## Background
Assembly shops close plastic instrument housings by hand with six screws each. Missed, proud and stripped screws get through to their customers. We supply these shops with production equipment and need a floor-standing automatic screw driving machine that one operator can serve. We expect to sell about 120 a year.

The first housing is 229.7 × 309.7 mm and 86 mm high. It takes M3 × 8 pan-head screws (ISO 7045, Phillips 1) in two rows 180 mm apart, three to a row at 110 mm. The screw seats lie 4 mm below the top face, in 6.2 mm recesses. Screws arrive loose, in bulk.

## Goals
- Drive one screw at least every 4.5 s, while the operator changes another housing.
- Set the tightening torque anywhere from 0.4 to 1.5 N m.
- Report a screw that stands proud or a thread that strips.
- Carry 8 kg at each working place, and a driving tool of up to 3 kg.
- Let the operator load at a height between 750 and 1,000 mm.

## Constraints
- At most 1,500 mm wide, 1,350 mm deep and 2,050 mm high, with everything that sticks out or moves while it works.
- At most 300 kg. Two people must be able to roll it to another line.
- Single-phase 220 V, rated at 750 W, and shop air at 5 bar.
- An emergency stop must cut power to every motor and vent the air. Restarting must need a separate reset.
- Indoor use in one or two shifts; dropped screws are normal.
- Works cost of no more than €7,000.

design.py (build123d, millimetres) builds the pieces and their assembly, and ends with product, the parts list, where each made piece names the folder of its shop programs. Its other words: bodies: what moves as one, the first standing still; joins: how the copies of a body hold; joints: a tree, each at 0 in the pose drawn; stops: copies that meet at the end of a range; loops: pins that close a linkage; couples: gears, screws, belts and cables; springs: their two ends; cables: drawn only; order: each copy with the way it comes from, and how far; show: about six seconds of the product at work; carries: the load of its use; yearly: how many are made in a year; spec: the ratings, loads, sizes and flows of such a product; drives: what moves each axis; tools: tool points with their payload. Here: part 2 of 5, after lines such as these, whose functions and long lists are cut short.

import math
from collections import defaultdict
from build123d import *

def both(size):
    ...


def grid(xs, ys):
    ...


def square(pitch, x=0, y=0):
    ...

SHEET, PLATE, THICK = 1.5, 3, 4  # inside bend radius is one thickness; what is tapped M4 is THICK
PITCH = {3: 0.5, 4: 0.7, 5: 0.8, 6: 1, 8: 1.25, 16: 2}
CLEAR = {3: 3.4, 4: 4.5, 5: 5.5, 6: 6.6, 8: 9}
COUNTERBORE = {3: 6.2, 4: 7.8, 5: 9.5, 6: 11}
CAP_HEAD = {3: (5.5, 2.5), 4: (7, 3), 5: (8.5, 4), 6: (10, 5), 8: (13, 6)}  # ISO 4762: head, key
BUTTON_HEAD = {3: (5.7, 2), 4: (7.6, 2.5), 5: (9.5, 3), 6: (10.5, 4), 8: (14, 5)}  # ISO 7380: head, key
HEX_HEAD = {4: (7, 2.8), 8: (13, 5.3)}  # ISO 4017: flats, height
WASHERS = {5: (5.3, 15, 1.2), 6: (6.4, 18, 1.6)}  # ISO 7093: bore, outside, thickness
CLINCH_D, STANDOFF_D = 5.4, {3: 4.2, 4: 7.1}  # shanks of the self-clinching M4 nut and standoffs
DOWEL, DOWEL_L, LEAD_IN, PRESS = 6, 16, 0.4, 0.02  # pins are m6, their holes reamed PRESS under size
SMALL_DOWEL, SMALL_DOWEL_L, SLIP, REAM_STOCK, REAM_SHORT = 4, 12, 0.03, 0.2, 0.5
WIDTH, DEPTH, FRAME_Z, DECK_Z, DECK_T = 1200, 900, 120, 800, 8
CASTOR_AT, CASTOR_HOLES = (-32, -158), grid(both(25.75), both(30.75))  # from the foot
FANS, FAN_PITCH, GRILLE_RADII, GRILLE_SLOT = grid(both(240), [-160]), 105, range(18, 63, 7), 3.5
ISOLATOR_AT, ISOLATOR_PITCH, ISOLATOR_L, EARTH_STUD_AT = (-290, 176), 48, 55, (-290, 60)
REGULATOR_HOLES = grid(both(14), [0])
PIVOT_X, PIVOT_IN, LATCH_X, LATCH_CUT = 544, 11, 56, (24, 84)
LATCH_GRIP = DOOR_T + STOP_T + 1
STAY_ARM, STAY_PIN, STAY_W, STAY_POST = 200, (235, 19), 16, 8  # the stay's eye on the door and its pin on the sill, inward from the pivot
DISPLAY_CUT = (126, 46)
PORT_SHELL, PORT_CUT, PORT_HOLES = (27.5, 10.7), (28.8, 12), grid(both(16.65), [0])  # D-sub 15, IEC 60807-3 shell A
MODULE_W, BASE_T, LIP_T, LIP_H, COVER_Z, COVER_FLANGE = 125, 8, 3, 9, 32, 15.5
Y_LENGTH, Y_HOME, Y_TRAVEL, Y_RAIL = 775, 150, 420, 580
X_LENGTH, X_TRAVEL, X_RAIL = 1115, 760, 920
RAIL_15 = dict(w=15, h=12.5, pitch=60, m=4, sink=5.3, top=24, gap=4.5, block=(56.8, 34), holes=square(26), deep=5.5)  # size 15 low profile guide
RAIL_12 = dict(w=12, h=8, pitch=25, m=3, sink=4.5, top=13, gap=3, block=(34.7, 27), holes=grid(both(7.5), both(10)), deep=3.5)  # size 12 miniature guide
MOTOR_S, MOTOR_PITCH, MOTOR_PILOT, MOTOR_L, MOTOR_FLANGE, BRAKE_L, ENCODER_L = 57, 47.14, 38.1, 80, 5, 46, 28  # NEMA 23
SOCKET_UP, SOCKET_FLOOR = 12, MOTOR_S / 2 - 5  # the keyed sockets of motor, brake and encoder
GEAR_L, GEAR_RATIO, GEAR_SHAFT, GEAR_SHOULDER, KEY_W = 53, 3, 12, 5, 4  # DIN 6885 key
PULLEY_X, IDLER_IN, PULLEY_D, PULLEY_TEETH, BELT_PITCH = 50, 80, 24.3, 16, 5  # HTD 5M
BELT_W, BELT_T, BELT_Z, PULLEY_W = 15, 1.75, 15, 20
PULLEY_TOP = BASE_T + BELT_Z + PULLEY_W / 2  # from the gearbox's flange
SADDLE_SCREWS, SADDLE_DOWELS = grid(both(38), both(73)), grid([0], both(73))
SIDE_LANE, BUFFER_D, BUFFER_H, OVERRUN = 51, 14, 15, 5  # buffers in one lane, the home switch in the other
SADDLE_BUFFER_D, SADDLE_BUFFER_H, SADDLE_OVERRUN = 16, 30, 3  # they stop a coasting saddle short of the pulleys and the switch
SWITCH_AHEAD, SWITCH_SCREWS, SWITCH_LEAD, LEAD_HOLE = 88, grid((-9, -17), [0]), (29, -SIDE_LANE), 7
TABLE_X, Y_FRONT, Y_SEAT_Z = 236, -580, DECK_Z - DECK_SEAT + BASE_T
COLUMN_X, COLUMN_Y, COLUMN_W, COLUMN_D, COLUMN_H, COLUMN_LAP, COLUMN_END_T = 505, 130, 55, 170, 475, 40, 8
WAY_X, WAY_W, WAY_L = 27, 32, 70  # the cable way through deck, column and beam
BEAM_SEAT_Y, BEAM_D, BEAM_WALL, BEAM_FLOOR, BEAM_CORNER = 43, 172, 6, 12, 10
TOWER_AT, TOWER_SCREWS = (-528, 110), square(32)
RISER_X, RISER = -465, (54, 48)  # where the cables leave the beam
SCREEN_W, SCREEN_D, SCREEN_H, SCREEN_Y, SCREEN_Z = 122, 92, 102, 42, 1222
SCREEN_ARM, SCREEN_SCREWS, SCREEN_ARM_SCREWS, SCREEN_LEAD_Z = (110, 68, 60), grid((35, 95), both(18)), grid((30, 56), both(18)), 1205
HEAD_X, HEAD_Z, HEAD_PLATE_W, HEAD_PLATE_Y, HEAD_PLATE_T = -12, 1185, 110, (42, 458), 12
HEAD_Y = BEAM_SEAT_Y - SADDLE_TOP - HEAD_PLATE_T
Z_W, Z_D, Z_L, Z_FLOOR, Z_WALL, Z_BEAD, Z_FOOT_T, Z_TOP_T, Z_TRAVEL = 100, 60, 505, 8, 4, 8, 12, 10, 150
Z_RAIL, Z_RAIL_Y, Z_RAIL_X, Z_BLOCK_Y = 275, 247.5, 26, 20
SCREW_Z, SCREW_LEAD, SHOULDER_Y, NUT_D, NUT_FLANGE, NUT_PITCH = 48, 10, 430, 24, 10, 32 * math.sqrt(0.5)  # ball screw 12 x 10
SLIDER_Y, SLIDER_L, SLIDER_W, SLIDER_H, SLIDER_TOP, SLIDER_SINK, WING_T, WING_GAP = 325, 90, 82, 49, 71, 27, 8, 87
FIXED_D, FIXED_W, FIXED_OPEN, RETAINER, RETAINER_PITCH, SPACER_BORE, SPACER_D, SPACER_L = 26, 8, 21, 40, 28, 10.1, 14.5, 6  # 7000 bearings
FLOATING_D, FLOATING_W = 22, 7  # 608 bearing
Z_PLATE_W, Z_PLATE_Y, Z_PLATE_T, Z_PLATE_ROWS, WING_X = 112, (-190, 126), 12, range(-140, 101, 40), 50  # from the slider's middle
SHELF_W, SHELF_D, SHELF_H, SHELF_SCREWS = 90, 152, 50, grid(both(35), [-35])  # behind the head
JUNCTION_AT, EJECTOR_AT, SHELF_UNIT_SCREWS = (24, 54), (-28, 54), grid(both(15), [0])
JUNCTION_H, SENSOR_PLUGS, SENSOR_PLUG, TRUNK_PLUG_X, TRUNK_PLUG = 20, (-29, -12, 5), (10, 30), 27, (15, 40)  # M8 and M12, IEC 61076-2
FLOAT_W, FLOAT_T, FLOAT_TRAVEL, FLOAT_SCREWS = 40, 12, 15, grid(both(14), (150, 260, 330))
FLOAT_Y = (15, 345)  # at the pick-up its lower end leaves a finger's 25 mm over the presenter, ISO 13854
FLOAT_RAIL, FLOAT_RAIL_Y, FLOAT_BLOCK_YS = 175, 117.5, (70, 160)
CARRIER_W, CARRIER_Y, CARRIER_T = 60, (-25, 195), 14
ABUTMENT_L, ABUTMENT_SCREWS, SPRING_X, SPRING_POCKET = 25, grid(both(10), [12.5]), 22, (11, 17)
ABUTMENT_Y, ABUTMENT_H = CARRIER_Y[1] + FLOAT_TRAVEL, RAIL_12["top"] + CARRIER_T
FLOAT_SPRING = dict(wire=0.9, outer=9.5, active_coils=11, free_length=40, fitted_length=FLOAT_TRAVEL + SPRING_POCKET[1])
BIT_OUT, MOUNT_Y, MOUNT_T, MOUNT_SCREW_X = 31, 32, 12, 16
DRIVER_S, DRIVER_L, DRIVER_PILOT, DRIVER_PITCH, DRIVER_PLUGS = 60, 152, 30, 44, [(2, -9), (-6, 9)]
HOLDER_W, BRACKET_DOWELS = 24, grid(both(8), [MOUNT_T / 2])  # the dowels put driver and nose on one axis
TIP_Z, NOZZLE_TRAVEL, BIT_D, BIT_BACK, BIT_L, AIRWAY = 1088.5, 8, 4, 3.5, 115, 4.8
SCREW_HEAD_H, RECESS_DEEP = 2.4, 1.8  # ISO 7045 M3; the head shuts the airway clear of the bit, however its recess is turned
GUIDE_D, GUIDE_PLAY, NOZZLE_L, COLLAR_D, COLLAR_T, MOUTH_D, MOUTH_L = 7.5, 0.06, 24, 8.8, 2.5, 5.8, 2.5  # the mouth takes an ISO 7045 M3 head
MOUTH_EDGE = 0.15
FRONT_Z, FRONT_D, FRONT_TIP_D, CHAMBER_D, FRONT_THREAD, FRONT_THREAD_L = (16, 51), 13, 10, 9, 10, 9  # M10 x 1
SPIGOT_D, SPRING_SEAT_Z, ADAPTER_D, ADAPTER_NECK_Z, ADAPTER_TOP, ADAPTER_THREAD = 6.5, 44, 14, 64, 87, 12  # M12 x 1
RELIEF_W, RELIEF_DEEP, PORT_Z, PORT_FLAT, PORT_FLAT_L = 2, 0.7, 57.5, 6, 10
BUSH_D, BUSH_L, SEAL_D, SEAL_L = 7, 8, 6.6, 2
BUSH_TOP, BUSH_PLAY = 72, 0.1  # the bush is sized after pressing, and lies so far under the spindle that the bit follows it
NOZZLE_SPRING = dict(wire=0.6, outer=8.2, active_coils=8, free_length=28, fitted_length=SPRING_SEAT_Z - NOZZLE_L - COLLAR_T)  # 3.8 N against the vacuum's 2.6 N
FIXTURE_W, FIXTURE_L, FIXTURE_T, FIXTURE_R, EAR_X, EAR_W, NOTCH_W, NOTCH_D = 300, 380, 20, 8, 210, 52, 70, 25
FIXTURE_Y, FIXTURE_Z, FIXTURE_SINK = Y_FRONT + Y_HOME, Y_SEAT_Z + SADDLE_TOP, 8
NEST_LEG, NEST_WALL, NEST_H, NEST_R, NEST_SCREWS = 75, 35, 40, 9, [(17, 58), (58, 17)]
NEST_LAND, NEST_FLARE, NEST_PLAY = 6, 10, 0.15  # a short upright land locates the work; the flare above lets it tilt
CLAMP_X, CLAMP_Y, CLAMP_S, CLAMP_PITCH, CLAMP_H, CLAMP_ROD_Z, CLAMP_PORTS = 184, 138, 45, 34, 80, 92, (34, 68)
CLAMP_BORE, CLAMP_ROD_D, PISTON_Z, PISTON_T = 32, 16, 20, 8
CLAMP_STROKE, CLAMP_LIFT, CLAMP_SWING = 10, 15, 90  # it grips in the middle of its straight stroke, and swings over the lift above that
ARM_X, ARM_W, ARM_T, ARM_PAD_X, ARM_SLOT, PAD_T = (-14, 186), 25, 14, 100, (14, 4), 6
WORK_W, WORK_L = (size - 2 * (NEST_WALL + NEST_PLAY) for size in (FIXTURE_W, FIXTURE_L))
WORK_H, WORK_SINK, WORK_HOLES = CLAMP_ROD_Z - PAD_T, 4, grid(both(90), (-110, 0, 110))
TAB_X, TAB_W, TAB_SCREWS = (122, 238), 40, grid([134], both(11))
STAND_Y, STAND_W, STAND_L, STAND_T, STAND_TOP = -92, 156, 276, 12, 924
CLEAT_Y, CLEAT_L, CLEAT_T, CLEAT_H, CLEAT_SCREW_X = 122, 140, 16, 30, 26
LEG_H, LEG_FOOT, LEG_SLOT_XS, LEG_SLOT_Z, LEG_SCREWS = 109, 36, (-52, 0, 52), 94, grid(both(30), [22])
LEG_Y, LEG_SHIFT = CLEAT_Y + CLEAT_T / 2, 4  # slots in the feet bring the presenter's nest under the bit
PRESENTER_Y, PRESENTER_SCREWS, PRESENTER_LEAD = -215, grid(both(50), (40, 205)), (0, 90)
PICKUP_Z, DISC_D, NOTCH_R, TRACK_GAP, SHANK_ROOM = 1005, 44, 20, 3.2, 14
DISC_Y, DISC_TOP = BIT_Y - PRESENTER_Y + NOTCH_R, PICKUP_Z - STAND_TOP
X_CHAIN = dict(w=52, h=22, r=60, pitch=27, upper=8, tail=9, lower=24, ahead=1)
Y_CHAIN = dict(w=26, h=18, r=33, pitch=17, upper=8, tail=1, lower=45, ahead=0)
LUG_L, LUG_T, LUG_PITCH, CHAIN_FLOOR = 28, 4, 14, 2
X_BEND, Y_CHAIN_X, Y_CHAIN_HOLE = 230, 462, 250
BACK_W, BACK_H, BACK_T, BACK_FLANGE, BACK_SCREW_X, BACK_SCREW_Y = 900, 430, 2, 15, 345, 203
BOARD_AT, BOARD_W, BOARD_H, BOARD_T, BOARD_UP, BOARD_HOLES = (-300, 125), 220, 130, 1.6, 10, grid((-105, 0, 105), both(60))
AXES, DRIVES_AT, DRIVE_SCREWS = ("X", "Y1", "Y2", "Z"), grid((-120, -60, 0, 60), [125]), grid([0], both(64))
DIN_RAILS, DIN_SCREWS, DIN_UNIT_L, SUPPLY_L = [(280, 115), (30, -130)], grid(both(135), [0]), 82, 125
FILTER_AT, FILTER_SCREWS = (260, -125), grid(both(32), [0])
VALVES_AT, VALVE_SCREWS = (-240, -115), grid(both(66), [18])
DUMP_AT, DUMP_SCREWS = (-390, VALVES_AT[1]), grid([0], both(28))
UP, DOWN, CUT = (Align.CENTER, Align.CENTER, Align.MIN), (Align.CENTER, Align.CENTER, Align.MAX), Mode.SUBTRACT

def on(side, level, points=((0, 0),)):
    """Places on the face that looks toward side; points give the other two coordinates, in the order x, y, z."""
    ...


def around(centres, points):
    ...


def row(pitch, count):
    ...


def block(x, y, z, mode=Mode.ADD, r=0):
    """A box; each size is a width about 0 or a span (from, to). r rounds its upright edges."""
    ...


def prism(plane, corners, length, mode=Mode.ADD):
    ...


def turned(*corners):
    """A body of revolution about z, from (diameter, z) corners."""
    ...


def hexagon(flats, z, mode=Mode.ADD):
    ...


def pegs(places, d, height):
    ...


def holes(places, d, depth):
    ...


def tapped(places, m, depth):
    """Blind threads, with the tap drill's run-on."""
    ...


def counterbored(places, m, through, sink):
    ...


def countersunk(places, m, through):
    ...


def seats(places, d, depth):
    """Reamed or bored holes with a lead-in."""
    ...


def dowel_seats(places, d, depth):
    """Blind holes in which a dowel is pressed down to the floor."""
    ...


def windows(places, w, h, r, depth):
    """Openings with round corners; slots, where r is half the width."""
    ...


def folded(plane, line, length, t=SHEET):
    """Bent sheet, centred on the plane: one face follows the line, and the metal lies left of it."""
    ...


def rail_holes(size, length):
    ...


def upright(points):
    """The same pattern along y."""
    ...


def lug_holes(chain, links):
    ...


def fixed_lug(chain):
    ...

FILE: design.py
def ring(bore, outer, height):
    with BuildPart() as part:
        turned((bore, 0), (outer, 0), (outer, height), (bore, height))
    return part.part


def make_bearing_spacer():
    return ring(SPACER_BORE, SPACER_D, SPACER_L)


def make_z_plate():
    with BuildPart() as plate:
        block(Z_PLATE_W, Z_PLATE_Y, (0, Z_PLATE_T), r=2)
        counterbored(on("+z", Z_PLATE_T, grid(both(WING_X), Z_PLATE_ROWS)), 5, Z_PLATE_T, 5.5)  # the spare rows set the driver's height
        holes(on("+z", Z_PLATE_T, around([(0, -SLIDER_Y)], FLOAT_SCREWS)), 4, Z_PLATE_T)
    return plate.part


def make_chain_shelf():
    lug = [(X_BEND - HEAD_X + x, COLUMN_Y - HEAD_Y - HEAD_PLATE_T) for x in lug_holes(X_CHAIN, X_CHAIN["upper"])]
    with BuildPart() as shelf:
        folded(Plane.YZ, [(SHELF_D, 0), (0, 0), (0, -SHELF_H)], SHELF_W, THICK)
        holes(on("+y", THICK, SHELF_SCREWS), CLEAR[5], THICK)
        holes(on("+z", 0, lug), 4, THICK)
        holes(on("+z", 0, around([JUNCTION_AT, EJECTOR_AT], upright(SHELF_UNIT_SCREWS))), CLEAR[4], THICK)
    return shelf.part


# ---- Floating driver and vacuum nose

def make_float_base():
    with BuildPart() as bar:
        block(FLOAT_W, FLOAT_Y, (0, FLOAT_T), r=2)
        counterbored(on("+z", FLOAT_T, FLOAT_SCREWS), 4, FLOAT_T, 5)
        holes(on("+z", FLOAT_T, [(0, FLOAT_RAIL_Y + y) for y in rail_holes(RAIL_12, FLOAT_RAIL)]), 3, FLOAT_T)
        holes(on("+z", FLOAT_T, around([(0, ABUTMENT_Y)], ABUTMENT_SCREWS)), 5, FLOAT_T)
    return bar.part


def make_spring_abutment():
    line = ABUTMENT_H - CARRIER_T / 2
    with BuildPart() as abutment:
        block(CARRIER_W, (0, ABUTMENT_L), (0, ABUTMENT_H))
        counterbored(on("+z", ABUTMENT_H, ABUTMENT_SCREWS), 5, ABUTMENT_H, 6)
        holes(on("-y", 0, grid(both(SPRING_X), [line])), *SPRING_POCKET)
        holes(on("-y", 0, grid(both(SPRING_X), [line])), CLEAR[6], ABUTMENT_L)
        holes(on("-y", 0, [(0, line)]), 8, ABUTMENT_L)  # M8 x 1, for the height probe
    return abutment.part


def carrier_screws():
    return around(grid([0], FLOAT_BLOCK_YS), upright(RAIL_12["holes"]))


def bracket_screws():
    return grid(both(MOUNT_SCREW_X), [MOUNT_Y + MOUNT_T / 2]) + [(0, CARRIER_Y[0] + MOUNT_T / 2)]


def make_driver_plate():
    with BuildPart() as plate:
        block(CARRIER_W, CARRIER_Y, (0, CARRIER_T))
        chamfer(plate.edges().filter_by(Axis.Z).group_by(Axis.Y)[0], (CARRIER_W - HOLDER_W) / 2)
        counterbored(on("+z", CARRIER_T, carrier_screws()), 3, CARRIER_T, 7)
        counterbored(on("-z", 0, bracket_screws()), 4, CARRIER_T, 5)
        seats(on("+z", CARRIER_T, around(grid([0], (MOUNT_Y, CARRIER_Y[0])), BRACKET_DOWELS)), SMALL_DOWEL + SLIP, CARRIER_T)
        tapped(on("+y", CARRIER_Y[1], grid(both(SPRING_X), [CARRIER_T / 2])), 5, 11)
        tapped(on("+y", CARRIER_Y[1], [(0, CARRIER_T / 2)]), 3, 6)
    return plate.part


def make_driver_mount():
    with BuildPart() as mount:
        block(DRIVER_S, 2 * BIT_OUT, (0, MOUNT_T), r=2)
        seats(on("+z", MOUNT_T), DRIVER_PILOT, MOUNT_T)
        holes(on("+z", MOUNT_T, square(DRIVER_PITCH)), CLEAR[4], MOUNT_T)
        tapped(on("+y", BIT_OUT, grid(both(MOUNT_SCREW_X), [MOUNT_T / 2])), 4, 9)
        dowel_seats(on("+y", BIT_OUT, BRACKET_DOWELS), SMALL_DOWEL, SMALL_DOWEL_L / 2)
    return mount.part


def make_nozzle_holder():
    with BuildPart() as holder:
        block(HOLDER_W, (0, BIT_OUT), (0, MOUNT_T))
        pegs(on("+z", 0), HOLDER_W, MOUNT_T)
        holes(on("+z", MOUNT_T), ADAPTER_THREAD, MOUNT_T)
        tapped(on("+y", BIT_OUT, [(0, MOUNT_T / 2)]), 4, 9)
        dowel_seats(on("+y", BIT_OUT, BRACKET_DOWELS), SMALL_DOWEL, SMALL_DOWEL_L / 2)
    return holder.part


def make_vacuum_adapter():
    """Its spigot guides the spring and stops the nozzle; seal and bush sit just over the port."""
    low, body = NOZZLE_L + COLLAR_T + NOZZLE_TRAVEL, FRONT_Z[1]
    nose_neck, top_neck = FRONT_THREAD - 2 * RELIEF_DEEP, ADAPTER_THREAD - 2 * RELIEF_DEEP
    with BuildPart() as adapter:
        turned((AIRWAY, low), (SPIGOT_D, low), (SPIGOT_D, SPRING_SEAT_Z), (nose_neck, SPRING_SEAT_Z), (FRONT_THREAD, SPRING_SEAT_Z + RELIEF_DEEP),
               (FRONT_THREAD, body - RELIEF_W), (nose_neck, body - RELIEF_W), (nose_neck, body), (ADAPTER_D, body), (ADAPTER_D, ADAPTER_NECK_Z),
               (top_neck, ADAPTER_NECK_Z), (top_neck, ADAPTER_NECK_Z + RELIEF_W), (ADAPTER_THREAD, ADAPTER_NECK_Z + RELIEF_W),
               (ADAPTER_THREAD, ADAPTER_TOP - RELIEF_DEEP), (top_neck, ADAPTER_TOP), (AIRWAY, ADAPTER_TOP))
        holes(on("+z", ADAPTER_TOP), BUSH_D + 2 * LEAD_IN, ADAPTER_TOP - BUSH_TOP)
        seats(on("+z", BUSH_TOP), BUSH_D, BUSH_L)
        holes(on("+z", BUSH_TOP), SEAL_D, BUSH_L + SEAL_L)
        block((-ADAPTER_D, -PORT_FLAT), ADAPTER_D, (PORT_Z - PORT_FLAT_L / 2, PORT_Z + PORT_FLAT_L / 2), CUT)
        holes(on("-x", -PORT_FLAT, [(0, PORT_Z)]), 5, PORT_FLAT - 1.5)
        holes(on("-x", -PORT_FLAT, [(0, PORT_Z)]), 5 - PITCH[5], PORT_FLAT)
    return adapter.part


def make_front_piece():
    low, top = FRONT_Z
    with BuildPart() as front:
        turned((GUIDE_D, low), (FRONT_TIP_D, low), (FRONT_D, NOZZLE_L + 2), (FRONT_D, top), (CHAMBER_D, top), (CHAMBER_D, NOZZLE_L), (GUIDE_D, NOZZLE_L))
        holes(on("+z", top), FRONT_THREAD, FRONT_THREAD_L)
    return front.part


def make_nozzle():
    d, top = GUIDE_D - GUIDE_PLAY, NOZZLE_L + COLLAR_T
    with BuildPart() as nozzle:
        turned((MOUTH_D + 2 * LEAD_IN, 0), (d - 2 * MOUTH_EDGE, 0), (d, MOUTH_EDGE), (d, NOZZLE_L), (COLLAR_D, NOZZLE_L), (COLLAR_D, top),
               (AIRWAY, top), (AIRWAY, MOUTH_L), (MOUTH_D, MOUTH_L), (MOUTH_D, LEAD_IN))
    return nozzle.part


def spring(size):
    return ring(size["outer"] - 2 * size["wire"], size["outer"], size["fitted_length"])


def make_float_spring():
    return spring(FLOAT_SPRING)


def make_nozzle_spring():
    return spring(NOZZLE_SPRING)


# ---- Fixtures and stand

def nest_places():
    corners = [(-1, -1), (1, -1), (1, 1), (-1, 1)]
    return [Location((x * FIXTURE_W / 2, y * FIXTURE_L / 2, FIXTURE_T), 90 * k) for k, (x, y) in enumerate(corners)]


def nest_screws():
    return [(x * (FIXTURE_W / 2 - u), y * (FIXTURE_L / 2 - v)) for x, y in square(2) for u, v in NEST_SCREWS]


def clamp_screws():
    return around(grid([CLAMP_X], both(CLAMP_Y)), square(CLAMP_PITCH))


def make_fixture_plate():
    with BuildPart() as plate:
        with BuildSketch() as outline:
            Rectangle(FIXTURE_W, FIXTURE_L)
            with Locations(*grid([EAR_X / 2], both(CLAMP_Y))):
                Rectangle(EAR_X, EAR_W)
            with Locations(*grid([0], both(FIXTURE_L / 2)), Location((-FIXTURE_W / 2, 0), 90)):  # room for the fingers
                Rectangle(NOTCH_W, 2 * NOTCH_D, mode=CUT)
            inner = [v for v in outline.vertices() if abs(v.Y) < FIXTURE_L / 2 - 1 and 1 - FIXTURE_W / 2 < v.X < EAR_X - 1]
            fillet(inner, FIXTURE_R)
        extrude(amount=FIXTURE_T)
        holes(on("+z", FIXTURE_T, upright(SADDLE_SCREWS)), CLEAR[6], FIXTURE_T)
        holes(on("+z", FIXTURE_T, upright(SADDLE_SCREWS)), WASHERS[6][1] + 1, FIXTURE_SINK)
        holes(on("+z", FIXTURE_T, upright(SADDLE_DOWELS)), DOWEL + 0.1, FIXTURE_T)
        holes(on("+z", FIXTURE_T, nest_screws() + clamp_screws()), CLEAR[5], FIXTURE_T)
        tapped(on("+z", FIXTURE_T, TAB_SCREWS), 5, 15)
    return plate.part


def make_locating_block():
    wider = (NEST_H - NEST_LAND) * math.tan(math.radians(NEST_FLARE))
    with BuildPart() as nest:
        block((0, NEST_LEG), (0, NEST_LEG), (0, NEST_H), r=2)
        block((NEST_WALL, 2 * NEST_LEG), (NEST_WALL, 2 * NEST_LEG), (0, NEST_H), CUT, NEST_R)
        with BuildSketch(Plane.XY.offset(NEST_H)) as mouth:
            with Locations((NEST_WALL + NEST_LEG / 2,) * 2):
                RectangleRounded(NEST_LEG + 2 * wider, NEST_LEG + 2 * wider, NEST_R + wider)
        extrude(mouth.sketch, NEST_LAND - NEST_H, taper=NEST_FLARE, mode=CUT)
        tapped(on("-z", 0, NEST_SCREWS), 5, 17)
    return nest.part


def make_clamp_arm():
    with BuildPart() as arm:
        block(ARM_X, ARM_W, (0, ARM_T), r=4)
        block(ARM_SLOT[0], ARM_W, (0, ARM_SLOT[1]), CUT)  # takes the rod's flats
        countersunk(on("+z", ARM_T), 8, ARM_T)
        tapped(on("-z", 0, [(ARM_PAD_X, 0)]), 4, 8)
    return arm.part


def make_chain_tab():
    with BuildPart() as tab:
        block(TAB_X, TAB_W, (0, THICK), r=4)
        holes(on("+z", THICK, TAB_SCREWS), CLEAR[5], THICK)
        holes(on("+z", THICK, grid([Y_CHAIN_X - TABLE_X], both(LUG_PITCH / 2))), 4, THICK)
    return tab.part


def make_stand_plate():
    with BuildPart() as plate:
        block(STAND_W, STAND_L, (-STAND_T, 0), r=3)
        counterbored(on("+z", 0, grid(both(CLEAT_SCREW_X), both(CLEAT_Y))), 5, STAND_T, 5.5)
        countersunk(on("-z", -STAND_T, around([(0, PRESENTER_Y - STAND_Y)], PRESENTER_SCREWS)), 4, STAND_T)  # they centre the presenter each time
    return plate.part


def make_stand_cleat():
    with BuildPart() as cleat:
        block(CLEAT_L, CLEAT_T, (-CLEAT_H, 0))
        tapped(on("+z", 0, grid(both(CLEAT_SCREW_X), [0])), 5, 11)
        holes(on("+y", CLEAT_T / 2, grid(LEG_SLOT_XS, [DECK_Z + LEG_SLOT_Z + STAND_T - STAND_TOP])), 5, CLEAT_T)
    return cleat.part


def make_stand_leg():
    with BuildPart() as leg:
        folded(Plane.YZ, [(0, LEG_H), (0, 0), (LEG_FOOT, 0)], CLEAT_L, PLATE)
        windows(on("-y", 0, grid(LEG_SLOT_XS, [LEG_SLOT_Z])), CLEAR[5], 22, CLEAR[5] / 2, PLATE)
        windows(on("+z", PLATE, LEG_SCREWS), 7, 7 + 2 * LEG_SHIFT, 3.5, PLATE)
    return leg.part


def make_controller_board():
    with BuildPart() as board:
        block(BOARD_W, BOARD_H, (0, BOARD_T))
        holes(on("+z", BOARD_T, BOARD_HOLES), 3.2, BOARD_T)
    return board.part


# ---- Standard parts

def shank(m, length):
    return [(0, -length), (0.76 * m, -length), (m, 0.12 * m - length)]


def make_cap_screw(m, length):
    head, key = CAP_HEAD[m]
    with BuildPart() as screw:
        turned(*shank(m, length), (m, 0), (head, 0), (head, 0.9 * m), (0.9 * head, m), (0, m))
        hexagon(key, (0.45 * m, m), CUT)
    return screw.part


def make_button_screw(m, length):
    head, key = BUTTON_HEAD[m]
    with BuildPart() as screw:
        turned(*shank(m, length), (m, 0), (head, 0), (0.92 * head, 0.22 * m), (0.5 * head, 0.55 * m), (0, 0.55 * m))
        hexagon(key, (0.2 * m, m), CUT)
    return screw.part


def make_countersunk_screw(m, length):
    with BuildPart() as screw:
        turned(*shank(m, length), (m, -0.62 * m), (2.24 * m, 0), (0, 0))
        hexagon(BUTTON_HEAD[m][1], (-0.44 * m, 0), CUT)
    return screw.part


def make_hex_screw(m, length):
    flats, head = HEX_HEAD[m]
    with BuildPart() as screw:
        turned(*shank(m, length), (m, 0), (0, 0))
        hexagon(flats, (0, head))
    return screw.part


def make_pan_screw():  # ISO 7045 M3 x 8
    with BuildPart() as screw:
        turned(*shank(3, 8), (3, 0), (5.6, 0), (5.6, 1.5), (4.6, 1.85), (2.4, 2.3), (0, SCREW_HEAD_H))
        for size in ((3, 0.7), (0.7, 3)):
            block(*size, (SCREW_HEAD_H - RECESS_DEEP, SCREW_HEAD_H), CUT)
    return screw.part


def make_set_screw(m, length):
    with BuildPart() as screw:
        turned(*shank(m, length), (m, 0), (0, 0))
        hexagon(m / 2, (-0.4 * length, 0), CUT)
    return screw.part


def shoulder_screw(length):  # 6 mm shoulder, M5
    with BuildPart() as screw:
        turned(*shank(5, 9.5), (5, 0), (6, 0), (6, length), (10, length), (10, length + 4.5), (0, length + 4.5))
        hexagon(3, (length + 2, length + 4.5), CUT)
    return screw.part


def make_door_pivot():
    return shoulder_screw(10)


def make_stay_pin():
    return shoulder_screw(5)


def make_spring_guide():
    return shoulder_screw(FLOAT_TRAVEL + ABUTMENT_L)


def make_door_washer():
    return ring(6.2, 12, 3)


def make_block_washer():
    return ring(*WASHERS[5])


def make_fixture_washer():
    return ring(*WASHERS[6])


def make_earth_stud():
    with BuildPart() as stud:
        turned((0, 0), (4, 0), (4, 9.5), (3, 10), (0, 10))
    return stud.part


def make_clinch_nut():
    with BuildPart() as clinch:
        turned((4, -0.9), (CLINCH_D, -0.9), (CLINCH_D, 0), (7.9, 0), (7.9, 2), (4, 2))
    return clinch.part


def make_standoff():
    return ring(3, STANDOFF_D[3], BACK_T + BOARD_UP)


def make_door_standoff():
    return ring(4, STANDOFF_D[4], STAY_POST)


def nut(m, flats, height):
    with BuildPart() as part:
        hexagon(flats, (0, height))
        holes(on("+z", height), m, height)
    return part.part


def make_nut_m4():
    return nut(4, 7, 3.2)


def make_foot_nut():
    return nut(16, 24, 14.8)


def make_bearing_nut():
    return nut(10, 16, 5)


def make_adapter_nut():
    return nut(ADAPTER_THREAD, 15, 2.5)


def make_button_nut():
    return nut(22, 26, 3)


def make_gland_nut():
    return nut(20, 24, 4)


def pin(d, length):
    with BuildPart() as part:
        Cylinder(d / 2, length, align=UP)
        chamfer(part.edges().filter_by(GeomType.CIRCLE), 0.6)
    return part.part


def make_dowel():
    return pin(DOWEL, DOWEL_L)


def make_small_dowel():
    return pin(SMALL_DOWEL, SMALL_DOWEL_L)


def make_jack_post():
    with BuildPart() as post:
        turned(*shank(3, 5), (3, 0), (0, 0))
        hexagon(5, (0, 5))
        holes(on("+z", 5), 2.85, 4)  # 4-40 UNC
    return post.part


def make_idler_spacer():
    return ring(8.1, 10.5, 10)


def make_idler_shim():
    return ring(8.1, 10.5, 0.9)


def make_idler_bearing_inner():
    return ring(8, 10.6, 5)


def make_idler_bearing_outer():
    return ring(10.7, 16, 5)


def make_fixed_bearing_inner():
    return ring(10, 15.1, FIXED_W)


def make_fixed_bearing_outer():
    return ring(15.2, FIXED_D, FIXED_W)


def make_floating_bearing_inner():
    with BuildPart() as inner:
        turned((8, 0), (12.5, 0), (12.5, 2), (18, 2), (18, 5), (12.5, 5), (12.5, FLOATING_W), (8, FLOATING_W))
    return inner.part


def make_floating_bearing_outer():
    with BuildPart() as outer:
        turned((FLOATING_D, 0), (12.6, 0), (12.6, 2), (18.1, 2), (18.1, 5), (12.6, 5), (12.6, FLOATING_W), (FLOATING_D, FLOATING_W))
    return outer.part


def make_bit_bush():
    return ring(BIT_D + BUSH_PLAY, BUSH_D + 0.04, BUSH_L)


def make_bit_seal():
    with BuildPart() as seal:
        Torus(2.75, 0.75)
    return seal.part


def grommet(thick):
    with BuildPart() as part:
        turned((20, 2), (30, 2), (30, 0), (25, 0), (25, -thick), (27, -thick), (25, -thick - 2), (20, -thick - 2))
    return part.part


def make_deck_grommet():
    return grommet(DECK_T)


def make_lead_grommet():
    with BuildPart() as part:
        turned((5, 1), (10, 1), (10, 0), (LEAD_HOLE + 0.2, 0), (LEAD_HOLE + 0.2, -BASE_T - BEAM_CORNER), (4.5, -BASE_T - BEAM_CORNER))
    return part.part


def make_column_grommet():
    return grommet(SHEET)


def liner(w, h, depth):
    with BuildPart() as part:
        block(w + 6, h + 6, (0, 1.5), r=11)
        block(w + 0.2, h + 0.2, (-depth, 0), r=8)
        block(w - 3, h - 3, (-depth, 1.5), CUT, 6.5)
    return part.part


def make_way_grommet():
    return liner(WAY_W, WAY_L, COLUMN_END_T + BEAM_FLOOR)


def make_riser_grommet():
    return liner(*RISER, BEAM_WALL + 1)


# ---- Guides and drives

def rail_section(size, length, play=0, mode=Mode.ADD):
    w, h = size["w"] / 2 + play, size["h"]
    half = [(w, -play), (w, 0.45 * h), (w - 1.2, 0.58 * h), (w - 1.2, 0.68 * h), (w, 0.8 * h), (w, h + play)]
    prism(Plane.YZ.offset(-length / 2), half + [(-y, z) for y, z in reversed(half)], length, mode)


def guide_rail(size, length):
    with BuildPart() as rail:
        rail_section(size, length)
        counterbored(on("+z", size["h"], grid(rail_holes(size, length), [0])), size["m"], size["h"], size["sink"])
    return rail.part


def guide_block(size):
    length, width = size["block"]
    with BuildPart() as carriage:
        block(0.7 * length, width, (size["gap"], size["top"]))
        block(length, width - 1, (size["gap"], size["top"] - 0.6))  # end caps and wipers
        rail_section(size, length, 0.05, CUT)
        holes(on("+z", size["top"], size["holes"]), size["m"], size["deep"])
    return carriage.part


def make_x_rail():
    return guide_rail(RAIL_15, X_RAIL)


def make_y_rail():
    return guide_rail(RAIL_15, Y_RAIL)


def make_z_rail():
    return guide_rail(RAIL_12, Z_RAIL)


def make_float_rail():
    return guide_rail(RAIL_12, FLOAT_RAIL)


def make_rail_block_15():
    return guide_block(RAIL_15)


def make_rail_block_12():
    return guide_block(RAIL_12)


def motor_body(z):
    """A length of NEMA 23 body, with its corners open for the screws and a keyed socket in its side."""
    block(MOTOR_S, MOTOR_S, z)
    windows(on("+z", z[1], square(MOTOR_S)), 19, 19, 4.5, z[1] - z[0])
    middle, rim = z[0] + SOCKET_UP, -MOTOR_S / 2 - 2
    block(22, (rim, -SOCKET_FLOOR), (middle - 7, middle + 8))
    block(18, (rim, -SOCKET_FLOOR), (middle - 5, middle + 5), CUT)
    block(4, (rim, -SOCKET_FLOOR), (middle, middle + 6.5), CUT)


def make_motor():
    with BuildPart() as motor:
        motor_body((-MOTOR_L, -MOTOR_FLANGE))
        block(MOTOR_S, MOTOR_S, (-MOTOR_FLANGE, 0), r=4)
        turned((0, 0), (MOTOR_PILOT - 0.04, 0), (MOTOR_PILOT - 0.04, 1.2), (MOTOR_PILOT - 1, 1.6), (0, 1.6))
        holes(on("+z", 0, square(MOTOR_PITCH)), 5.1, MOTOR_FLANGE)
        holes(on("+z", 1.6), 8.1, MOTOR_L)
        holes(on("+z", -12), 36.4, MOTOR_L - 24)
    return motor.part


def make_motor_rotor():
    with BuildPart() as rotor:
        turned((0, 3 - MOTOR_L), (8, 3 - MOTOR_L), (8, 12.1 - MOTOR_L), (36, 12.1 - MOTOR_L), (36, -12.1), (8, -12.1), (8, 20.5), (7, 21), (0, 21))
        block((3.5, 5), 8, (5, 21), CUT)
    return rotor.part


def make_motor_brake():
    with BuildPart() as brake:
        motor_body((-BRAKE_L, 0))
    return brake.part


def make_motor_encoder():
    with BuildPart() as encoder:
        motor_body((-ENCODER_L, -1))
        pegs(on("-z", 0), 48, 1)
    return encoder.part


def make_gearbox():
    with BuildPart() as case:
        turned((0, -GEAR_L), (54, -GEAR_L), (54, 0), (MOTOR_PILOT - 0.04, 0), (MOTOR_PILOT - 0.04, 2.5), (MOTOR_PILOT - 1, 3), (0, 3))
        for z in (-GEAR_L, -10):
            block(MOTOR_S, MOTOR_S, (z, z + 10), r=4)
        pegs(on("-z", -GEAR_L, square(MOTOR_PITCH)), 5, MOTOR_FLANGE)  # the screws that hold the motor
        pegs(on("-z", -GEAR_L - MOTOR_FLANGE, square(MOTOR_PITCH)), 8, 4)
        holes(on("+z", 0, square(MOTOR_PITCH)), 4, 10)
        holes(on("-z", -GEAR_L), MOTOR_PILOT, GEAR_L - 18)
        holes(on("+z", 3), 17.1, GEAR_L)
    return case.part


def make_gearbox_shaft():
    """Planet carrier and output shaft, with its key; it runs the whole width of the belt."""
    end = PULLEY_TOP - 0.5
    with BuildPart() as shaft:
        turned((0, 21.5 - GEAR_L), (8.2, 21.5 - GEAR_L), (8.2, 10 - GEAR_L), (36, 10 - GEAR_L), (36, -18.1), (17, -18.1),
               (17, GEAR_SHOULDER), (GEAR_SHAFT, GEAR_SHOULDER), (GEAR_SHAFT, end - 0.5), (GEAR_SHAFT - 1, end), (0, end))
        block((0, GEAR_SHAFT / 2 + 1.5), KEY_W, (GEAR_SHOULDER + 3, end - 2.5))
        holes(on("+z", end), 4, 10)
    return shaft.part


def toothed_wheel():
    turned((0, -10), (28, -10), (28, -8.5), (PULLEY_D, -8.5), (PULLEY_D, 8.5), (28, 8.5), (28, 10), (0, 10))
    with PolarLocations(PULLEY_D / 2 - 0.55, PULLEY_TEETH):
        Cylinder(1.62, 17, mode=CUT)


def make_drive_pulley():
    length = PULLEY_TOP - GEAR_SHOULDER
    with BuildPart() as pulley:
        toothed_wheel()
        pegs(on("-z", -PULLEY_W / 2), 20, length - PULLEY_W)
        seats(on("-z", PULLEY_W / 2 - length), GEAR_SHAFT, length)
        block((0, GEAR_SHAFT / 2 + 1.8), KEY_W, 2 * length, CUT)
    return pulley.part


def make_idler_pulley():
    with BuildPart() as pulley:
        toothed_wheel()
        holes(on("+z", 10), 14, 20)
        seats(on("+z", 10) + on("-z", -10), 15.99, 5)
    return pulley.part


def belt(length):
    centres = length - IDLER_IN - PULLEY_X
    with BuildPart() as band:
        with BuildSketch():
            with Locations((centres / 2, 0)):
                SlotCenterToCenter(centres, PULLEY_D + 2 * BELT_T)
                SlotCenterToCenter(centres, PULLEY_D, mode=CUT)
        extrude(amount=BELT_W / 2, both=True)
    return band.part


def make_x_belt():
    return belt(X_LENGTH)


def make_y_belt():
    return belt(Y_LENGTH)


def bumper(d, height):
    with BuildPart() as part:
        turned(*shank(4, 6), (4, 0), (d, 0), (d, height - 1), (d - 2, height), (0, height))
    return part.part


def make_buffer():
    return bumper(BUFFER_D, BUFFER_H)


def make_saddle_buffer():
    return bumper(SADDLE_BUFFER_D, SADDLE_BUFFER_H)


def make_clamp_pad():
    return bumper(22, PAD_T)


def make_home_switch():
    with BuildPart() as switch:
        block((-21, 3.5), 13, (0, 4))
        block(7, 13, (0, 22))
        block(7, 5, (11, 22), CUT)
        holes(on("+z", 4, SWITCH_SCREWS), CLEAR[3], 4)
    return switch.part


def make_z_home_switch():
    with BuildPart() as switch:
        turned((0, -8), (8, -8), (8, 12), (5, 15), (0, 15))
        hexagon(13, (0, 4))
    return switch.part


def make_ball_screw():
    low, journal = Z_FOOT_T - SHOULDER_Y, 8.005  # k5
    with BuildPart() as screw:
        turned((0, low - 8), (7, low - 8), (journal, low - 7.5), (journal, low), (12, low), (12, 0), (10, 0), (10, 36), (8, 36), (8, 50.5), (7, 51), (0, 51))
    return screw.part


def make_ball_nut():
    with BuildPart() as ball_nut:
        turned((12, -30), (NUT_D - 0.02, -30), (NUT_D - 0.02, 0), (40, 0), (40, NUT_FLANGE), (12, NUT_FLANGE))
        block(42, 30, 80, Mode.INTERSECT)
        holes(on("+z", NUT_FLANGE, square(NUT_PITCH)), CLEAR[4], NUT_FLANGE)
    return ball_nut.part


def make_coupling():
    with BuildPart() as coupling:
        turned((8, 0), (25, 0), (25, 11), (21, 11), (21, 19), (25, 19), (25, 30), (8, 30))
        for z in ((0, 10), (20, 30)):
            block(1, (-13, 0), z, CUT)
        holes(on("+x", 13, grid([-8], (5, 25))), 6, 8)
    return coupling.part

# ---- Driver and air

def driver_body(z):
    half, c = DRIVER_S / 2, 5
    prism(Plane.XY.offset(z[0]), [(half, half - c), (half - c, half), (c - half, half), (-half, half - c), (-half, c - half), (c - half, -half), (half - c, -half), (half, c - half)], z[1] - z[0])


def make_driver_flange():
    with BuildPart() as flange:
        driver_body((0, 10))
        pegs(on("-z", 0), DRIVER_PILOT - 0.04, 6)
        holes(on("-z", -6), 14.1, 16)
        holes(on("-z", 0, square(DRIVER_PITCH)), 4, 10)
    return flange.part


def make_driver():
    with BuildPart() as driver:
        driver_body((10, DRIVER_L - 5))
        holes(on("-z", 10), 14.1, 125)
        holes(on("-z", 25), 31, 70)
    return driver.part


def make_driver_cap():
    with BuildPart() as cap:
        driver_body((DRIVER_L - 5, DRIVER_L))
        for d, height in ((17, 14), (15, 56), (10, 80)):  # motor and encoder plugs
            pegs(on("+z", DRIVER_L, DRIVER_PLUGS), d, height)
        holes(on("-z", DRIVER_L - 5, DRIVER_PLUGS), 7.4, 85)
    return cap.part


def make_driver_spindle():
    with BuildPart() as spindle:
        turned((0, -47), (11, -47), (14, -40), (14, 25.1), (30, 25.1), (30, 94.9), (14, 94.9), (14, 130), (0, 130))
        holes(on("-z", -47), BIT_D, 25)
        holes(on("-y", -7, [(0, -32)]), 4, 7)
    return spindle.part


def make_bit():
    with BuildPart() as bit:
        turned((0, 0), (1, 0), (BIT_D, 3), (BIT_D, BIT_L), (0, BIT_L))
        with Locations(*square(2.8)):  # Phillips 1
            Box(2, 2, 5, align=UP, mode=CUT)
        block(BIT_D, (-2, -1.5), (BIT_L - 16, BIT_L), CUT)
    return bit.part


def make_height_probe():
    with BuildPart() as probe:
        turned((4.1, -14), (8, -14), (8, 0), (16, 0), (16, 98), (8, 106), (0, 106), (0, 40), (4.1, 40))
    return probe.part


def make_probe_plunger():
    with BuildPart() as plunger:
        turned(*shank(3, 5), (3, 0), (4, 0), (4, 60), (0, 60))
    return plunger.part


def make_vacuum_fitting():
    with BuildPart() as fitting:
        turned((2.5, -3.2), (5, -3.2), (5, 0), (8, 0), (9, 4), (9, 14), (7, 14), (7, 17), (4, 17), (4, 4), (2.5, 4))
    return fitting.part


def elbow(outlets):
    with BuildPart() as fitting:
        turned((0, -4), (5, -4), (5, 0), (10, 0), (10, outlets[-1] + 6), (5, outlets[-1] + 6), (5, outlets[-1] + 12), (0, outlets[-1] + 12))
        pegs(on("+x", 0, grid([0], outlets)), 9, 17)
        holes(on("+x", 17, grid([0], outlets)), 4, 17)
        holes(on("-z", -4), 2.5, outlets[-1] + 5)
    return fitting.part


def make_clamp_elbow():
    return elbow([10])


def make_clamp_branch():
    return elbow([10, 21])


def make_clamp_cylinder():
    groove = CLAMP_S / 2 - 0.5
    with BuildPart() as cylinder:
        block(CLAMP_S, CLAMP_S, (0, CLAMP_H), r=8)
        block(CLAMP_S, CLAMP_S, (0, 26), r=2)
        holes(on("+z", CLAMP_H, grid([0], both(groove)) + [(-groove, 0)]), 9, CLAMP_H - 26)  # sensor grooves
        holes(on("+z", CLAMP_H), CLAMP_ROD_D + 0.06, CLAMP_H - PISTON_Z)
        holes(on("-z", PISTON_Z - CLAMP_STROKE / 2), CLAMP_BORE + 0.06, CLAMP_STROKE + CLAMP_LIFT + PISTON_T)
        holes(on("-z", 0, square(CLAMP_PITCH)), 5, 12)
        holes(on("+x", CLAMP_S / 2, grid([0], CLAMP_PORTS)), 5, 5)
    return cylinder.part


def make_clamp_piston():
    return ring(CLAMP_ROD_D + 0.06, CLAMP_BORE, PISTON_T)


def make_clamp_rod():
    top = CLAMP_ROD_Z + ARM_SLOT[1]
    with BuildPart() as rod:
        pegs(on("+z", PISTON_Z), CLAMP_ROD_D, top - PISTON_Z)
        for side in both(1):
            block((side * (ARM_SLOT[0] / 2 - 0.03), side * CLAMP_ROD_D), CLAMP_ROD_D, (CLAMP_ROD_Z - 0.5, top), CUT)
        holes(on("+z", top), 8, 18)
    return rod.part


def make_ejector():
    with BuildPart() as ejector:
        block(44, 20, (0, 34), r=2)
        pegs(on("+z", 34, [(-10, 0)]), 12, 20)  # silencer
        block((2, 20), 16, (34, 48))  # vacuum switch
        pegs(on("+x", 22, [(0, 14)]) + on("-x", -22, [(0, 14)]), 11, 8)
        holes(on("-z", 0, SHELF_UNIT_SCREWS), 4, 10)
    return ejector.part


def make_junction_box():
    """It gathers the head's three sensors into one cable; drawn with the plugs in its sockets."""
    with BuildPart() as box:
        block(80, 24, (0, JUNCTION_H), r=3)
        pegs(on("+z", JUNCTION_H, grid(SENSOR_PLUGS, [0])), *SENSOR_PLUG)
        pegs(on("+z", JUNCTION_H, [(TRUNK_PLUG_X, 0)]), *TRUNK_PLUG)
        holes(on("-z", 0, SHELF_UNIT_SCREWS), 4, 10)
    return box.part


def make_dump_valve():
    with BuildPart() as valve:
        block(40, 68, (0, 4), r=3)
        block(40, 40, (0, 44), r=3)
        block(24, 30, (44, 78), r=2)  # coil
        pegs(on("+x", 20, [(0, 16)]) + on("-x", -20, [(0, 16)]), 14, 10)
        pegs(on("-x", -20, [(0, 34)]), 14, 24)  # silencer
        holes(on("+z", 4, DUMP_SCREWS), CLEAR[4], 4)
    return valve.part


def make_valve_island():
    with BuildPart() as island:
        block(144, 60, (0, 4))
        block(120, 60, (0, 26))
        for x in row(40, 3):
            block((x - 9, x + 9), (-60, 30), (26, 53), r=2)
            block((x - 11, x + 11), (-88, -60), (26, 62), r=2)
        pegs(on("+y", 30, grid(row(40, 3), (18, 40))) + on("-x", -60, [(0, 16)]), 11, 10)
        pegs(on("+z", 53, grid(both(40), [-10])), 16, 24)  # regulators of the clamps
        block((60, 84), (-26, 4), (4, 34), r=2)  # pressure switch
        holes(on("+z", 4, VALVE_SCREWS), CLEAR[4], 4)
    return island.part


def make_filter_regulator():
    with BuildPart() as unit:
        block(42, 40, (0, 50), r=3)
        pegs(on("+y", 20, [(0, 28)]), 30, 45)  # knob
        pegs(on("-y", -20, [(0, 28)]), 34, 70)  # bowl
        pegs(on("+z", 50), 38, 18)  # gauge
        pegs(on("+x", 21, [(0, 28)]) + on("-x", -21, [(0, 28)]), 14, 16)
        holes(on("-z", 0, REGULATOR_HOLES), 4, 8)
    return unit.part


def make_shut_off_valve():
    with BuildPart() as valve:
        block((-77, -37), 40, (8, 48), r=3)
        pegs(on("-x", -77, [(0, 28)]), 14, 16)
        pegs(on("-y", -20, [(-57, 28)]), 14, 20)  # exhaust
        pegs(on("+y", 20, [(-57, 28)]), 34, 12)  # knob, with an eye for a padlock
        block((-80, -34), (32, 48), (24, 32))
        holes(on("+z", 32, [(-72, 40)]), 7, 8)
    return valve.part



def chain_links(chain, joints, width, bars):
    links = [Location(((a[0] + b[0]) / 2, (a[1] + b[1]) / 2), math.degrees(math.atan2(b[1] - a[1], b[0] - a[0]))) for a, b in zip(joints, joints[1:])]
    with BuildSketch(Plane.XZ.offset(width / 2 - 2), Plane.XZ.offset(-width / 2)) as sides:
        with Locations(*links):
            Rectangle(chain["pitch"] - 2, chain["h"])
        with Locations(*joints[1:-1]):
            Circle(0.3 * chain["h"])
    extrude(sides.sketch, 2)
    with BuildSketch(Plane.XZ) as rungs:
        with Locations(*[link * Pos(0, offset) for link in links for offset in bars]):
            Rectangle(0.6 * chain["pitch"], 2)
    extrude(rungs.sketch, width / 2, both=True)


def chain_run(chain):
    end = (chain["ahead"] - chain["lower"]) * chain["pitch"]
    with BuildPart() as run:
        chain_links(chain, [(end + k * chain["pitch"], chain["h"] / 2) for k in range(chain["lower"] + 1)], chain["w"], [1 - chain["h"] / 2])
        block((end - LUG_L, end + 8), chain["w"], (0, CHAIN_FLOOR))
        holes(on("+z", CHAIN_FLOOR, grid(fixed_lug(chain), [0])), CLEAR[4], CHAIN_FLOOR)
    return run.part


def chain_bend(chain):
    pitch, r, width = chain["pitch"], chain["r"], chain["w"] - 5
    low, count, end = CHAIN_FLOOR + chain["h"] / 2, round(math.pi * r / pitch), -chain["upper"] * pitch
    joints = ([(-k * pitch, low) for k in range(chain["tail"], 0, -1)]
              + [(r * math.sin(math.pi * k / count), low + r - r * math.cos(math.pi * k / count)) for k in range(count)]
              + [(-k * pitch, low + 2 * r) for k in range(chain["upper"] + 1)])
    seat = CHAIN_FLOOR + 2 * r
    with BuildPart() as bend:
        chain_links(chain, joints, width, both(chain["h"] / 2 - 1))
        block((end - LUG_L, end + 8), width, (seat, seat + LUG_T))
        holes(on("-z", seat, grid(lug_holes(chain, chain["upper"]), [0])), CLEAR[4], LUG_T)
    return bend.part


def make_x_chain_run():
    return chain_run(X_CHAIN)


def make_x_chain_bend():
    return chain_bend(X_CHAIN)


def make_y_chain_run():
    return chain_run(Y_CHAIN)


def make_y_chain_bend():
    return chain_bend(Y_CHAIN)


# ---- Presenter and work

def screw_way():
    """Room for the shanks of the screws that hang in the track and in the disc."""
    holes(on("+z", DISC_TOP, [(0, DISC_Y)]), DISC_D + 0.4, SHANK_ROOM)
    block(TRACK_GAP, (DISC_Y, 90), (DISC_TOP - SHANK_ROOM, DISC_TOP), CUT)


def make_presenter():
    with BuildPart() as housing:
        prism(Plane.YZ.offset(-67), [(2, 6), (255, 6), (255, 164), (92, 164), (92, 75), (2, 75)], 134)
        block(120, (8, 245), (0, 6))
        block(110, (108, 240), (90, 164), CUT, 5)  # hopper
        screw_way()
        holes(on("+z", DISC_TOP, [(0, DISC_Y)]), 8.1, 2 * SHANK_ROOM)
        holes(on("-z", 0, PRESENTER_SCREWS), 4, 10)
        add([make_presenter_counter(), make_presenter_switch()], mode=CUT)
    return housing.part


def make_presenter_front():
    with BuildPart() as front:
        prism(Plane.YZ.offset(-67), [(0, 6), (2, 6), (2, 75), (92, 75), (92, 164), (90, 164), (90, 77), (2, 77), (2, 83), (0, 83)], 134)
        block(12, (0, 4), (64, 83), CUT)
        holes(on("-y", 0, grid(row(30, 3), [26]) + grid(both(11), [54])), 7, 2)
        block(40, (0, 2), (0, 6))
        screw_way()
        add(make_presenter_counter(), mode=CUT)
    return front.part


def make_presenter_lid():
    with BuildPart() as lid:
        block(122, (100, 248), (164, 167), r=4)
    return lid.part


def make_presenter_track():
    """The end of the track, and the ring that keeps the screws in the disc's notches."""
    with BuildPart() as track:
        pegs(on("+z", 77, [(0, DISC_Y)]), DISC_D + 8, DISC_TOP - 77)
        block(10, (DISC_Y, 90), (77, DISC_TOP))
        screw_way()
    return track.part


def make_presenter_disc():
    """Each notch takes a screw by its head from the track, and two quarter turns bring it under the bit."""
    with BuildPart() as disc:
        turned((0, 0), (DISC_D, 0), (DISC_D, -3), (8, -3), (8, -2 * SHANK_ROOM), (0, -2 * SHANK_ROOM))
        with BuildSketch() as notches:
            with PolarLocations(NOTCH_R + TRACK_GAP, 4):
                SlotCenterToCenter(2 * TRACK_GAP, TRACK_GAP)
        extrude(notches.sketch, -3, mode=CUT)
    return disc.part


def make_presenter_counter():
    with BuildPart() as counter:
        block((8, 56), (88, 90), (115, 152))
        block((11, 53), (90, 95), (118, 149))
        block((9, 55), (95, 104), (116, 151))
    return counter.part


def make_presenter_sensor():
    with BuildPart() as sensor:
        block((26, 44), (66, 86), (77, 106), r=3)
        pegs(on("-x", 26, [(76, 95)]), 12, 24)
    return sensor.part


def make_presenter_switch():
    with BuildPart() as switch:
        block((67, 69), (22, 80), (30, 58))
        block((65, 67), (25, 77), (33, 55))
        block((50, 65), (23, 79), (31, 57))
        pegs(on("+x", 69, grid((38, 64), [44])), 12, 6)
    return switch.part


def make_workpiece():
    with BuildPart() as work:
        block(WORK_W, WORK_L, (0, WORK_H), r=10)
        windows(on("-y", -WORK_L / 2, grid([0], (46, 59, 72))), 190, 7, 3.5, 6)
        windows(on("-y", -WORK_L / 2, [(0, 18)]), 100, 24, 2, 10)
        for side, level in (("+x", WORK_W / 2), ("-x", -WORK_W / 2)):
            windows(on(side, level, grid(row(35, 8), [WORK_H / 2])), 29, WORK_H - 12, 2, 5)
        tapped(on("+z", WORK_H, WORK_HOLES), 3, 14)
        holes(on("+z", WORK_H, WORK_HOLES), COUNTERBORE[3], WORK_SINK)
    return work.part


# ---- Feet, castors and latches

def make_foot():
    with BuildPart() as foot:
        turned((0, 7), (82, 7), (82, 19), (70, 27), (30, 35), (16, 36), (16, 150), (0, 150))
        hexagon(22, (34, 46))
    return foot.part


def make_foot_pad():
    with BuildPart() as pad:
        turned((0, 0), (76, 0), (80, 3), (80, 7), (0, 7))
    return pad.part


def make_castor_plate():
    with BuildPart() as plate:
        block(67, 77, (-2.5, 0), r=6)
        pegs(on("-z", -2.5), 50, 9)
        holes(on("+z", 0, CASTOR_HOLES), CLEAR[8], 2.5)
    return plate.part


def make_castor_fork():
    with BuildPart() as fork:
        prism(Plane.XZ.offset(-20), [(24, -11.5), (-20, -11.5), (-42, -64), (-36, -73), (-24, -73), (24, -20)], 40)
        block(100, 35, (-80, -14), CUT)
        pegs(on("+y", -24, [(-30, -62.5)]), 10, 48)
    return fork.part


def make_castor_wheel():
    with BuildPart() as wheel:
        turned((10.1, -17.4), (22, -17.4), (26, -11), (52, -11), (56, -16), (69, -16), (75, -11), (75, 11), (69, 16), (56, 16), (52, 11), (26, 11), (22, 17.4), (10.1, 17.4))
    return wheel.part


def make_latch_body():
    with BuildPart() as body:
        with BuildSketch():
            SlotOverall(96, 32, rotation=90)
        extrude(amount=5)
        chamfer(body.edges().group_by(Axis.Z)[-1], 2)
        block(LATCH_CUT[0] - 0.4, LATCH_CUT[1] - 0.4, (-16, 0), r=11.7)
        pegs(on("+z", 5, [(0, -31)]), 17, 3)  # release button, with the lock
        holes(on("+z", 5, [(0, 28)]), 10.1, 21)
        holes(on("-z", -16, [(0, -10)]), 4, 9)
    return body.part


def make_latch_stirrup():
    with BuildPart() as stirrup:
        block(34, 24, (-18.5, -SHEET))
        block(28, 24, (-16.5, 0), CUT)
        holes(on("-z", -18.5), CLEAR[4], 2)
    return stirrup.part


def make_latch_handle():
    with BuildPart() as handle:
        block(18, (-46, 10), (5, 11), r=7)
        chamfer(handle.edges().group_by(Axis.Z)[-1], 1.5)
        pegs(on("-z", 5), 10, 5 + LATCH_GRIP)
        block(7, 7, (-LATCH_GRIP - 3, 0))
        holes(on("-z", -LATCH_GRIP - 3), 4, 10)
    return handle.part


def make_latch_cam():
    with BuildPart() as cam:
        block((-9, 46), 18, (-3, 0), r=5)
        chamfer(cam.edges().group_by(Axis.Z)[-1], 1.5)  # rides up behind the door stop
        block(7, 7, (-3, 0), CUT)
    return cam.part


# ---- Controls and electrics

def make_push_button():
    with BuildPart() as button:
        turned((0, -34), (18, -34), (18, -16), (22, -16), (22, 0), (25, 0), (25, 1), (22, 2.5), (18, 2.5), (18, 1), (17, 1), (17, 3), (0, 3))
    return button.part


def make_stop_button():
    with BuildPart() as body:
        turned((0, -20), (22, -20), (22, 0), (60, 0), (60, 1), (30, 1), (30, 11), (0, 11))
    return body.part


def make_stop_button_head():
    with BuildPart() as head:
        turned((0, 11), (22, 11), (22, 17), (40, 19), (40, 27), (34, 31), (18, 33), (0, 33))
    return head.part


def make_stop_button_contacts():
    with BuildPart() as contacts:
        block(30, 38, (-47, -20), r=2)
    return contacts.part


def make_display():
    w, h = (size - 0.4 for size in DISPLAY_CUT)
    with BuildPart() as case:
        block(138, 56, (0, 4), r=3)
        block(w, h, (-24, 0), r=1)
        block(110, 42, (3, 4), CUT)
        for side in both(1):  # snap arms
            block((side * (w / 2 - 3), side * (w / 2 - 1.2)), h, (-22, 0), CUT)
            block((side * (w / 2 - 3), side * w / 2), h, (-0.5, 0), CUT)
            prism(Plane.XZ.offset(-8), [(side * w / 2, -SHEET), (side * (w / 2 + 0.8), -SHEET), (side * w / 2, -8)], 16)
    return case.part


def make_display_glass():
    with BuildPart() as glass:
        block(110, 42, (3, 4))
    return glass.part


def make_pendant_socket():
    with BuildPart() as socket:
        block(39.2, 12.5, (0, 1), r=1)
        block(*PORT_SHELL, (-10, 0), r=2)
        prism(Plane.XY, [(-11, -4), (11, -4), (12.3, 4), (-12.3, 4)], 7)
        holes(on("+z", 7, grid(row(2.74, 8), [1.4]) + grid(row(2.74, 7), [-1.4])), 1.1, 4)
        holes(on("+z", 1, PORT_HOLES), 3.2, 1)
    return socket.part


def make_isolator():
    with BuildPart() as switch:
        block(76, 76, (0, 9), r=5)
        pegs(on("-z", 0), 45, ISOLATOR_L)
        holes(on("+z", 9), 8.1, 30)
        holes(on("-z", 0, square(ISOLATOR_PITCH)), 4, 8)
    return switch.part


def make_isolator_knob():
    with BuildPart() as knob:
        pegs(on("+z", 9), 36, 5)
        pegs(on("-z", 9), 8, 30)
        prism(Plane.YZ.offset(-7), [(-42, 14), (26, 14), (26, 24), (-42, 34)], 14)
    return knob.part


def make_fan_frame():
    with BuildPart() as frame:
        block(120, 120, (0, 38), r=6)
        holes(on("+z", 38), 115, 38)
        block(118, 6, (34, 38))
        block(6, 118, (34, 38))
        pegs(on("+z", 33), 50, 5)
        holes(on("-z", 0, square(FAN_PITCH)), 4, 9)
    return frame.part


def make_fan_rotor():
    with BuildPart() as rotor:
        pegs(on("+z", 4), 50, 29)
        with Locations(*[Rot(0, 0, 360 * k / 7) * Pos(37, 0, 18) * Rot(40, 0, 0) for k in range(7)]):
            Box(34, 32, 1.5)
    return rotor.part


def make_tower_base():
    with BuildPart() as base:
        turned((10, 0), (58, 0), (58, 4), (30, 4), (24, 12), (24, 24), (42, 36), (46, 50), (40, 64), (36, 70), (42, 74), (52, 122), (52, 130), (0, 130), (0, 20), (10, 20))
        pegs(on("+x", -24, [(0, 48)]), 26, 48)  # the folding knuckle
        holes(on("+z", 4, TOWER_SCREWS), CLEAR[4], 4)
    return base.part


def make_tower_lens():
    with BuildPart() as lens:
        turned((0, 130), (50, 130), (45, 150), (44, 217), (40, 220), (0, 220))
    return lens.part


def make_driver_controller():
    with BuildPart() as case:
        block(SCREEN_W, SCREEN_H, (0, SCREEN_D), r=3)
        holes(on("-z", 0, around([(-SCREEN_W / 2 - PLATE, 0)], SCREEN_SCREWS)), 4, 8)
    return case.part


def make_touch_screen():
    with BuildPart() as screen:
        block(SCREEN_W - 4, SCREEN_H - 6, (SCREEN_D, SCREEN_D + 2), r=2)
        block(SCREEN_W - 24, SCREEN_H - 30, (SCREEN_D + 1.4, SCREEN_D + 2), CUT)
    return screen.part


def make_gland():
    with BuildPart() as gland:
        turned((0, -9), (20, -9), (20, 8), (23, 8), (23, 18), (15, 24), (0, 24))
        hexagon(24, (0, 5))
        holes(on("+z", 24), 8, 33)
    return gland.part


def make_stepper_drive():
    with BuildPart() as drive:
        block(34, 140, (0, 3))
        block(34, 116, (0, 76))
        with Locations(*[(14, 0, z) for z in range(12, 72, 8)]):
            Box(6, 116, 4, mode=CUT)
        holes(on("+z", 3, DRIVE_SCREWS), CLEAR[4], 3)
    return drive.part


def make_mains_filter():
    with BuildPart() as case:
        block(76, 20, (0, 2))
        block(50, 80, (0, 36), r=3)
        holes(on("+z", 2, FILTER_SCREWS), CLEAR[4], 2)
    return case.part


def make_din_rail():  # EN 60715, 35 x 7.5
    half = [(13.5, 0), (13.5, 6.5), (17.5, 6.5), (17.5, 7.5), (12.5, 7.5), (12.5, 1)]
    with BuildPart() as rail:
        prism(Plane.YZ.offset(-145), half + [(-y, z) for y, z in reversed(half)], 290)
        holes(on("+z", 1, DIN_SCREWS), CLEAR[4], 1)
    return rail.part


def din_unit(w, length, h, poles):
    with BuildPart() as unit:
        block(w, length, (4, 0.7 * h))
        block(w, 45, (7.5, h))
        block(w, 35.1, (6.45, 7.5), CUT)
        block(w, 34, (4, 7.5), CUT)
        holes(on("+z", 0.7 * h, grid(row(w / poles, poles), both(length / 2 - 7))), 5, 5)
    return unit.part


def make_motor_supply():
    return din_unit(110, SUPPLY_L, 125, 8)


def make_logic_supply():
    return din_unit(40, SUPPLY_L, 114, 4)


def make_breaker():
    return din_unit(36, DIN_UNIT_L, 76, 2)


def make_contactor():
    return din_unit(45, DIN_UNIT_L, 90, 4)


def make_safety_relay():
    return din_unit(22.5, DIN_UNIT_L, 110, 3)


def make_terminal_row():
    return din_unit(96, DIN_UNIT_L, 66, 12)
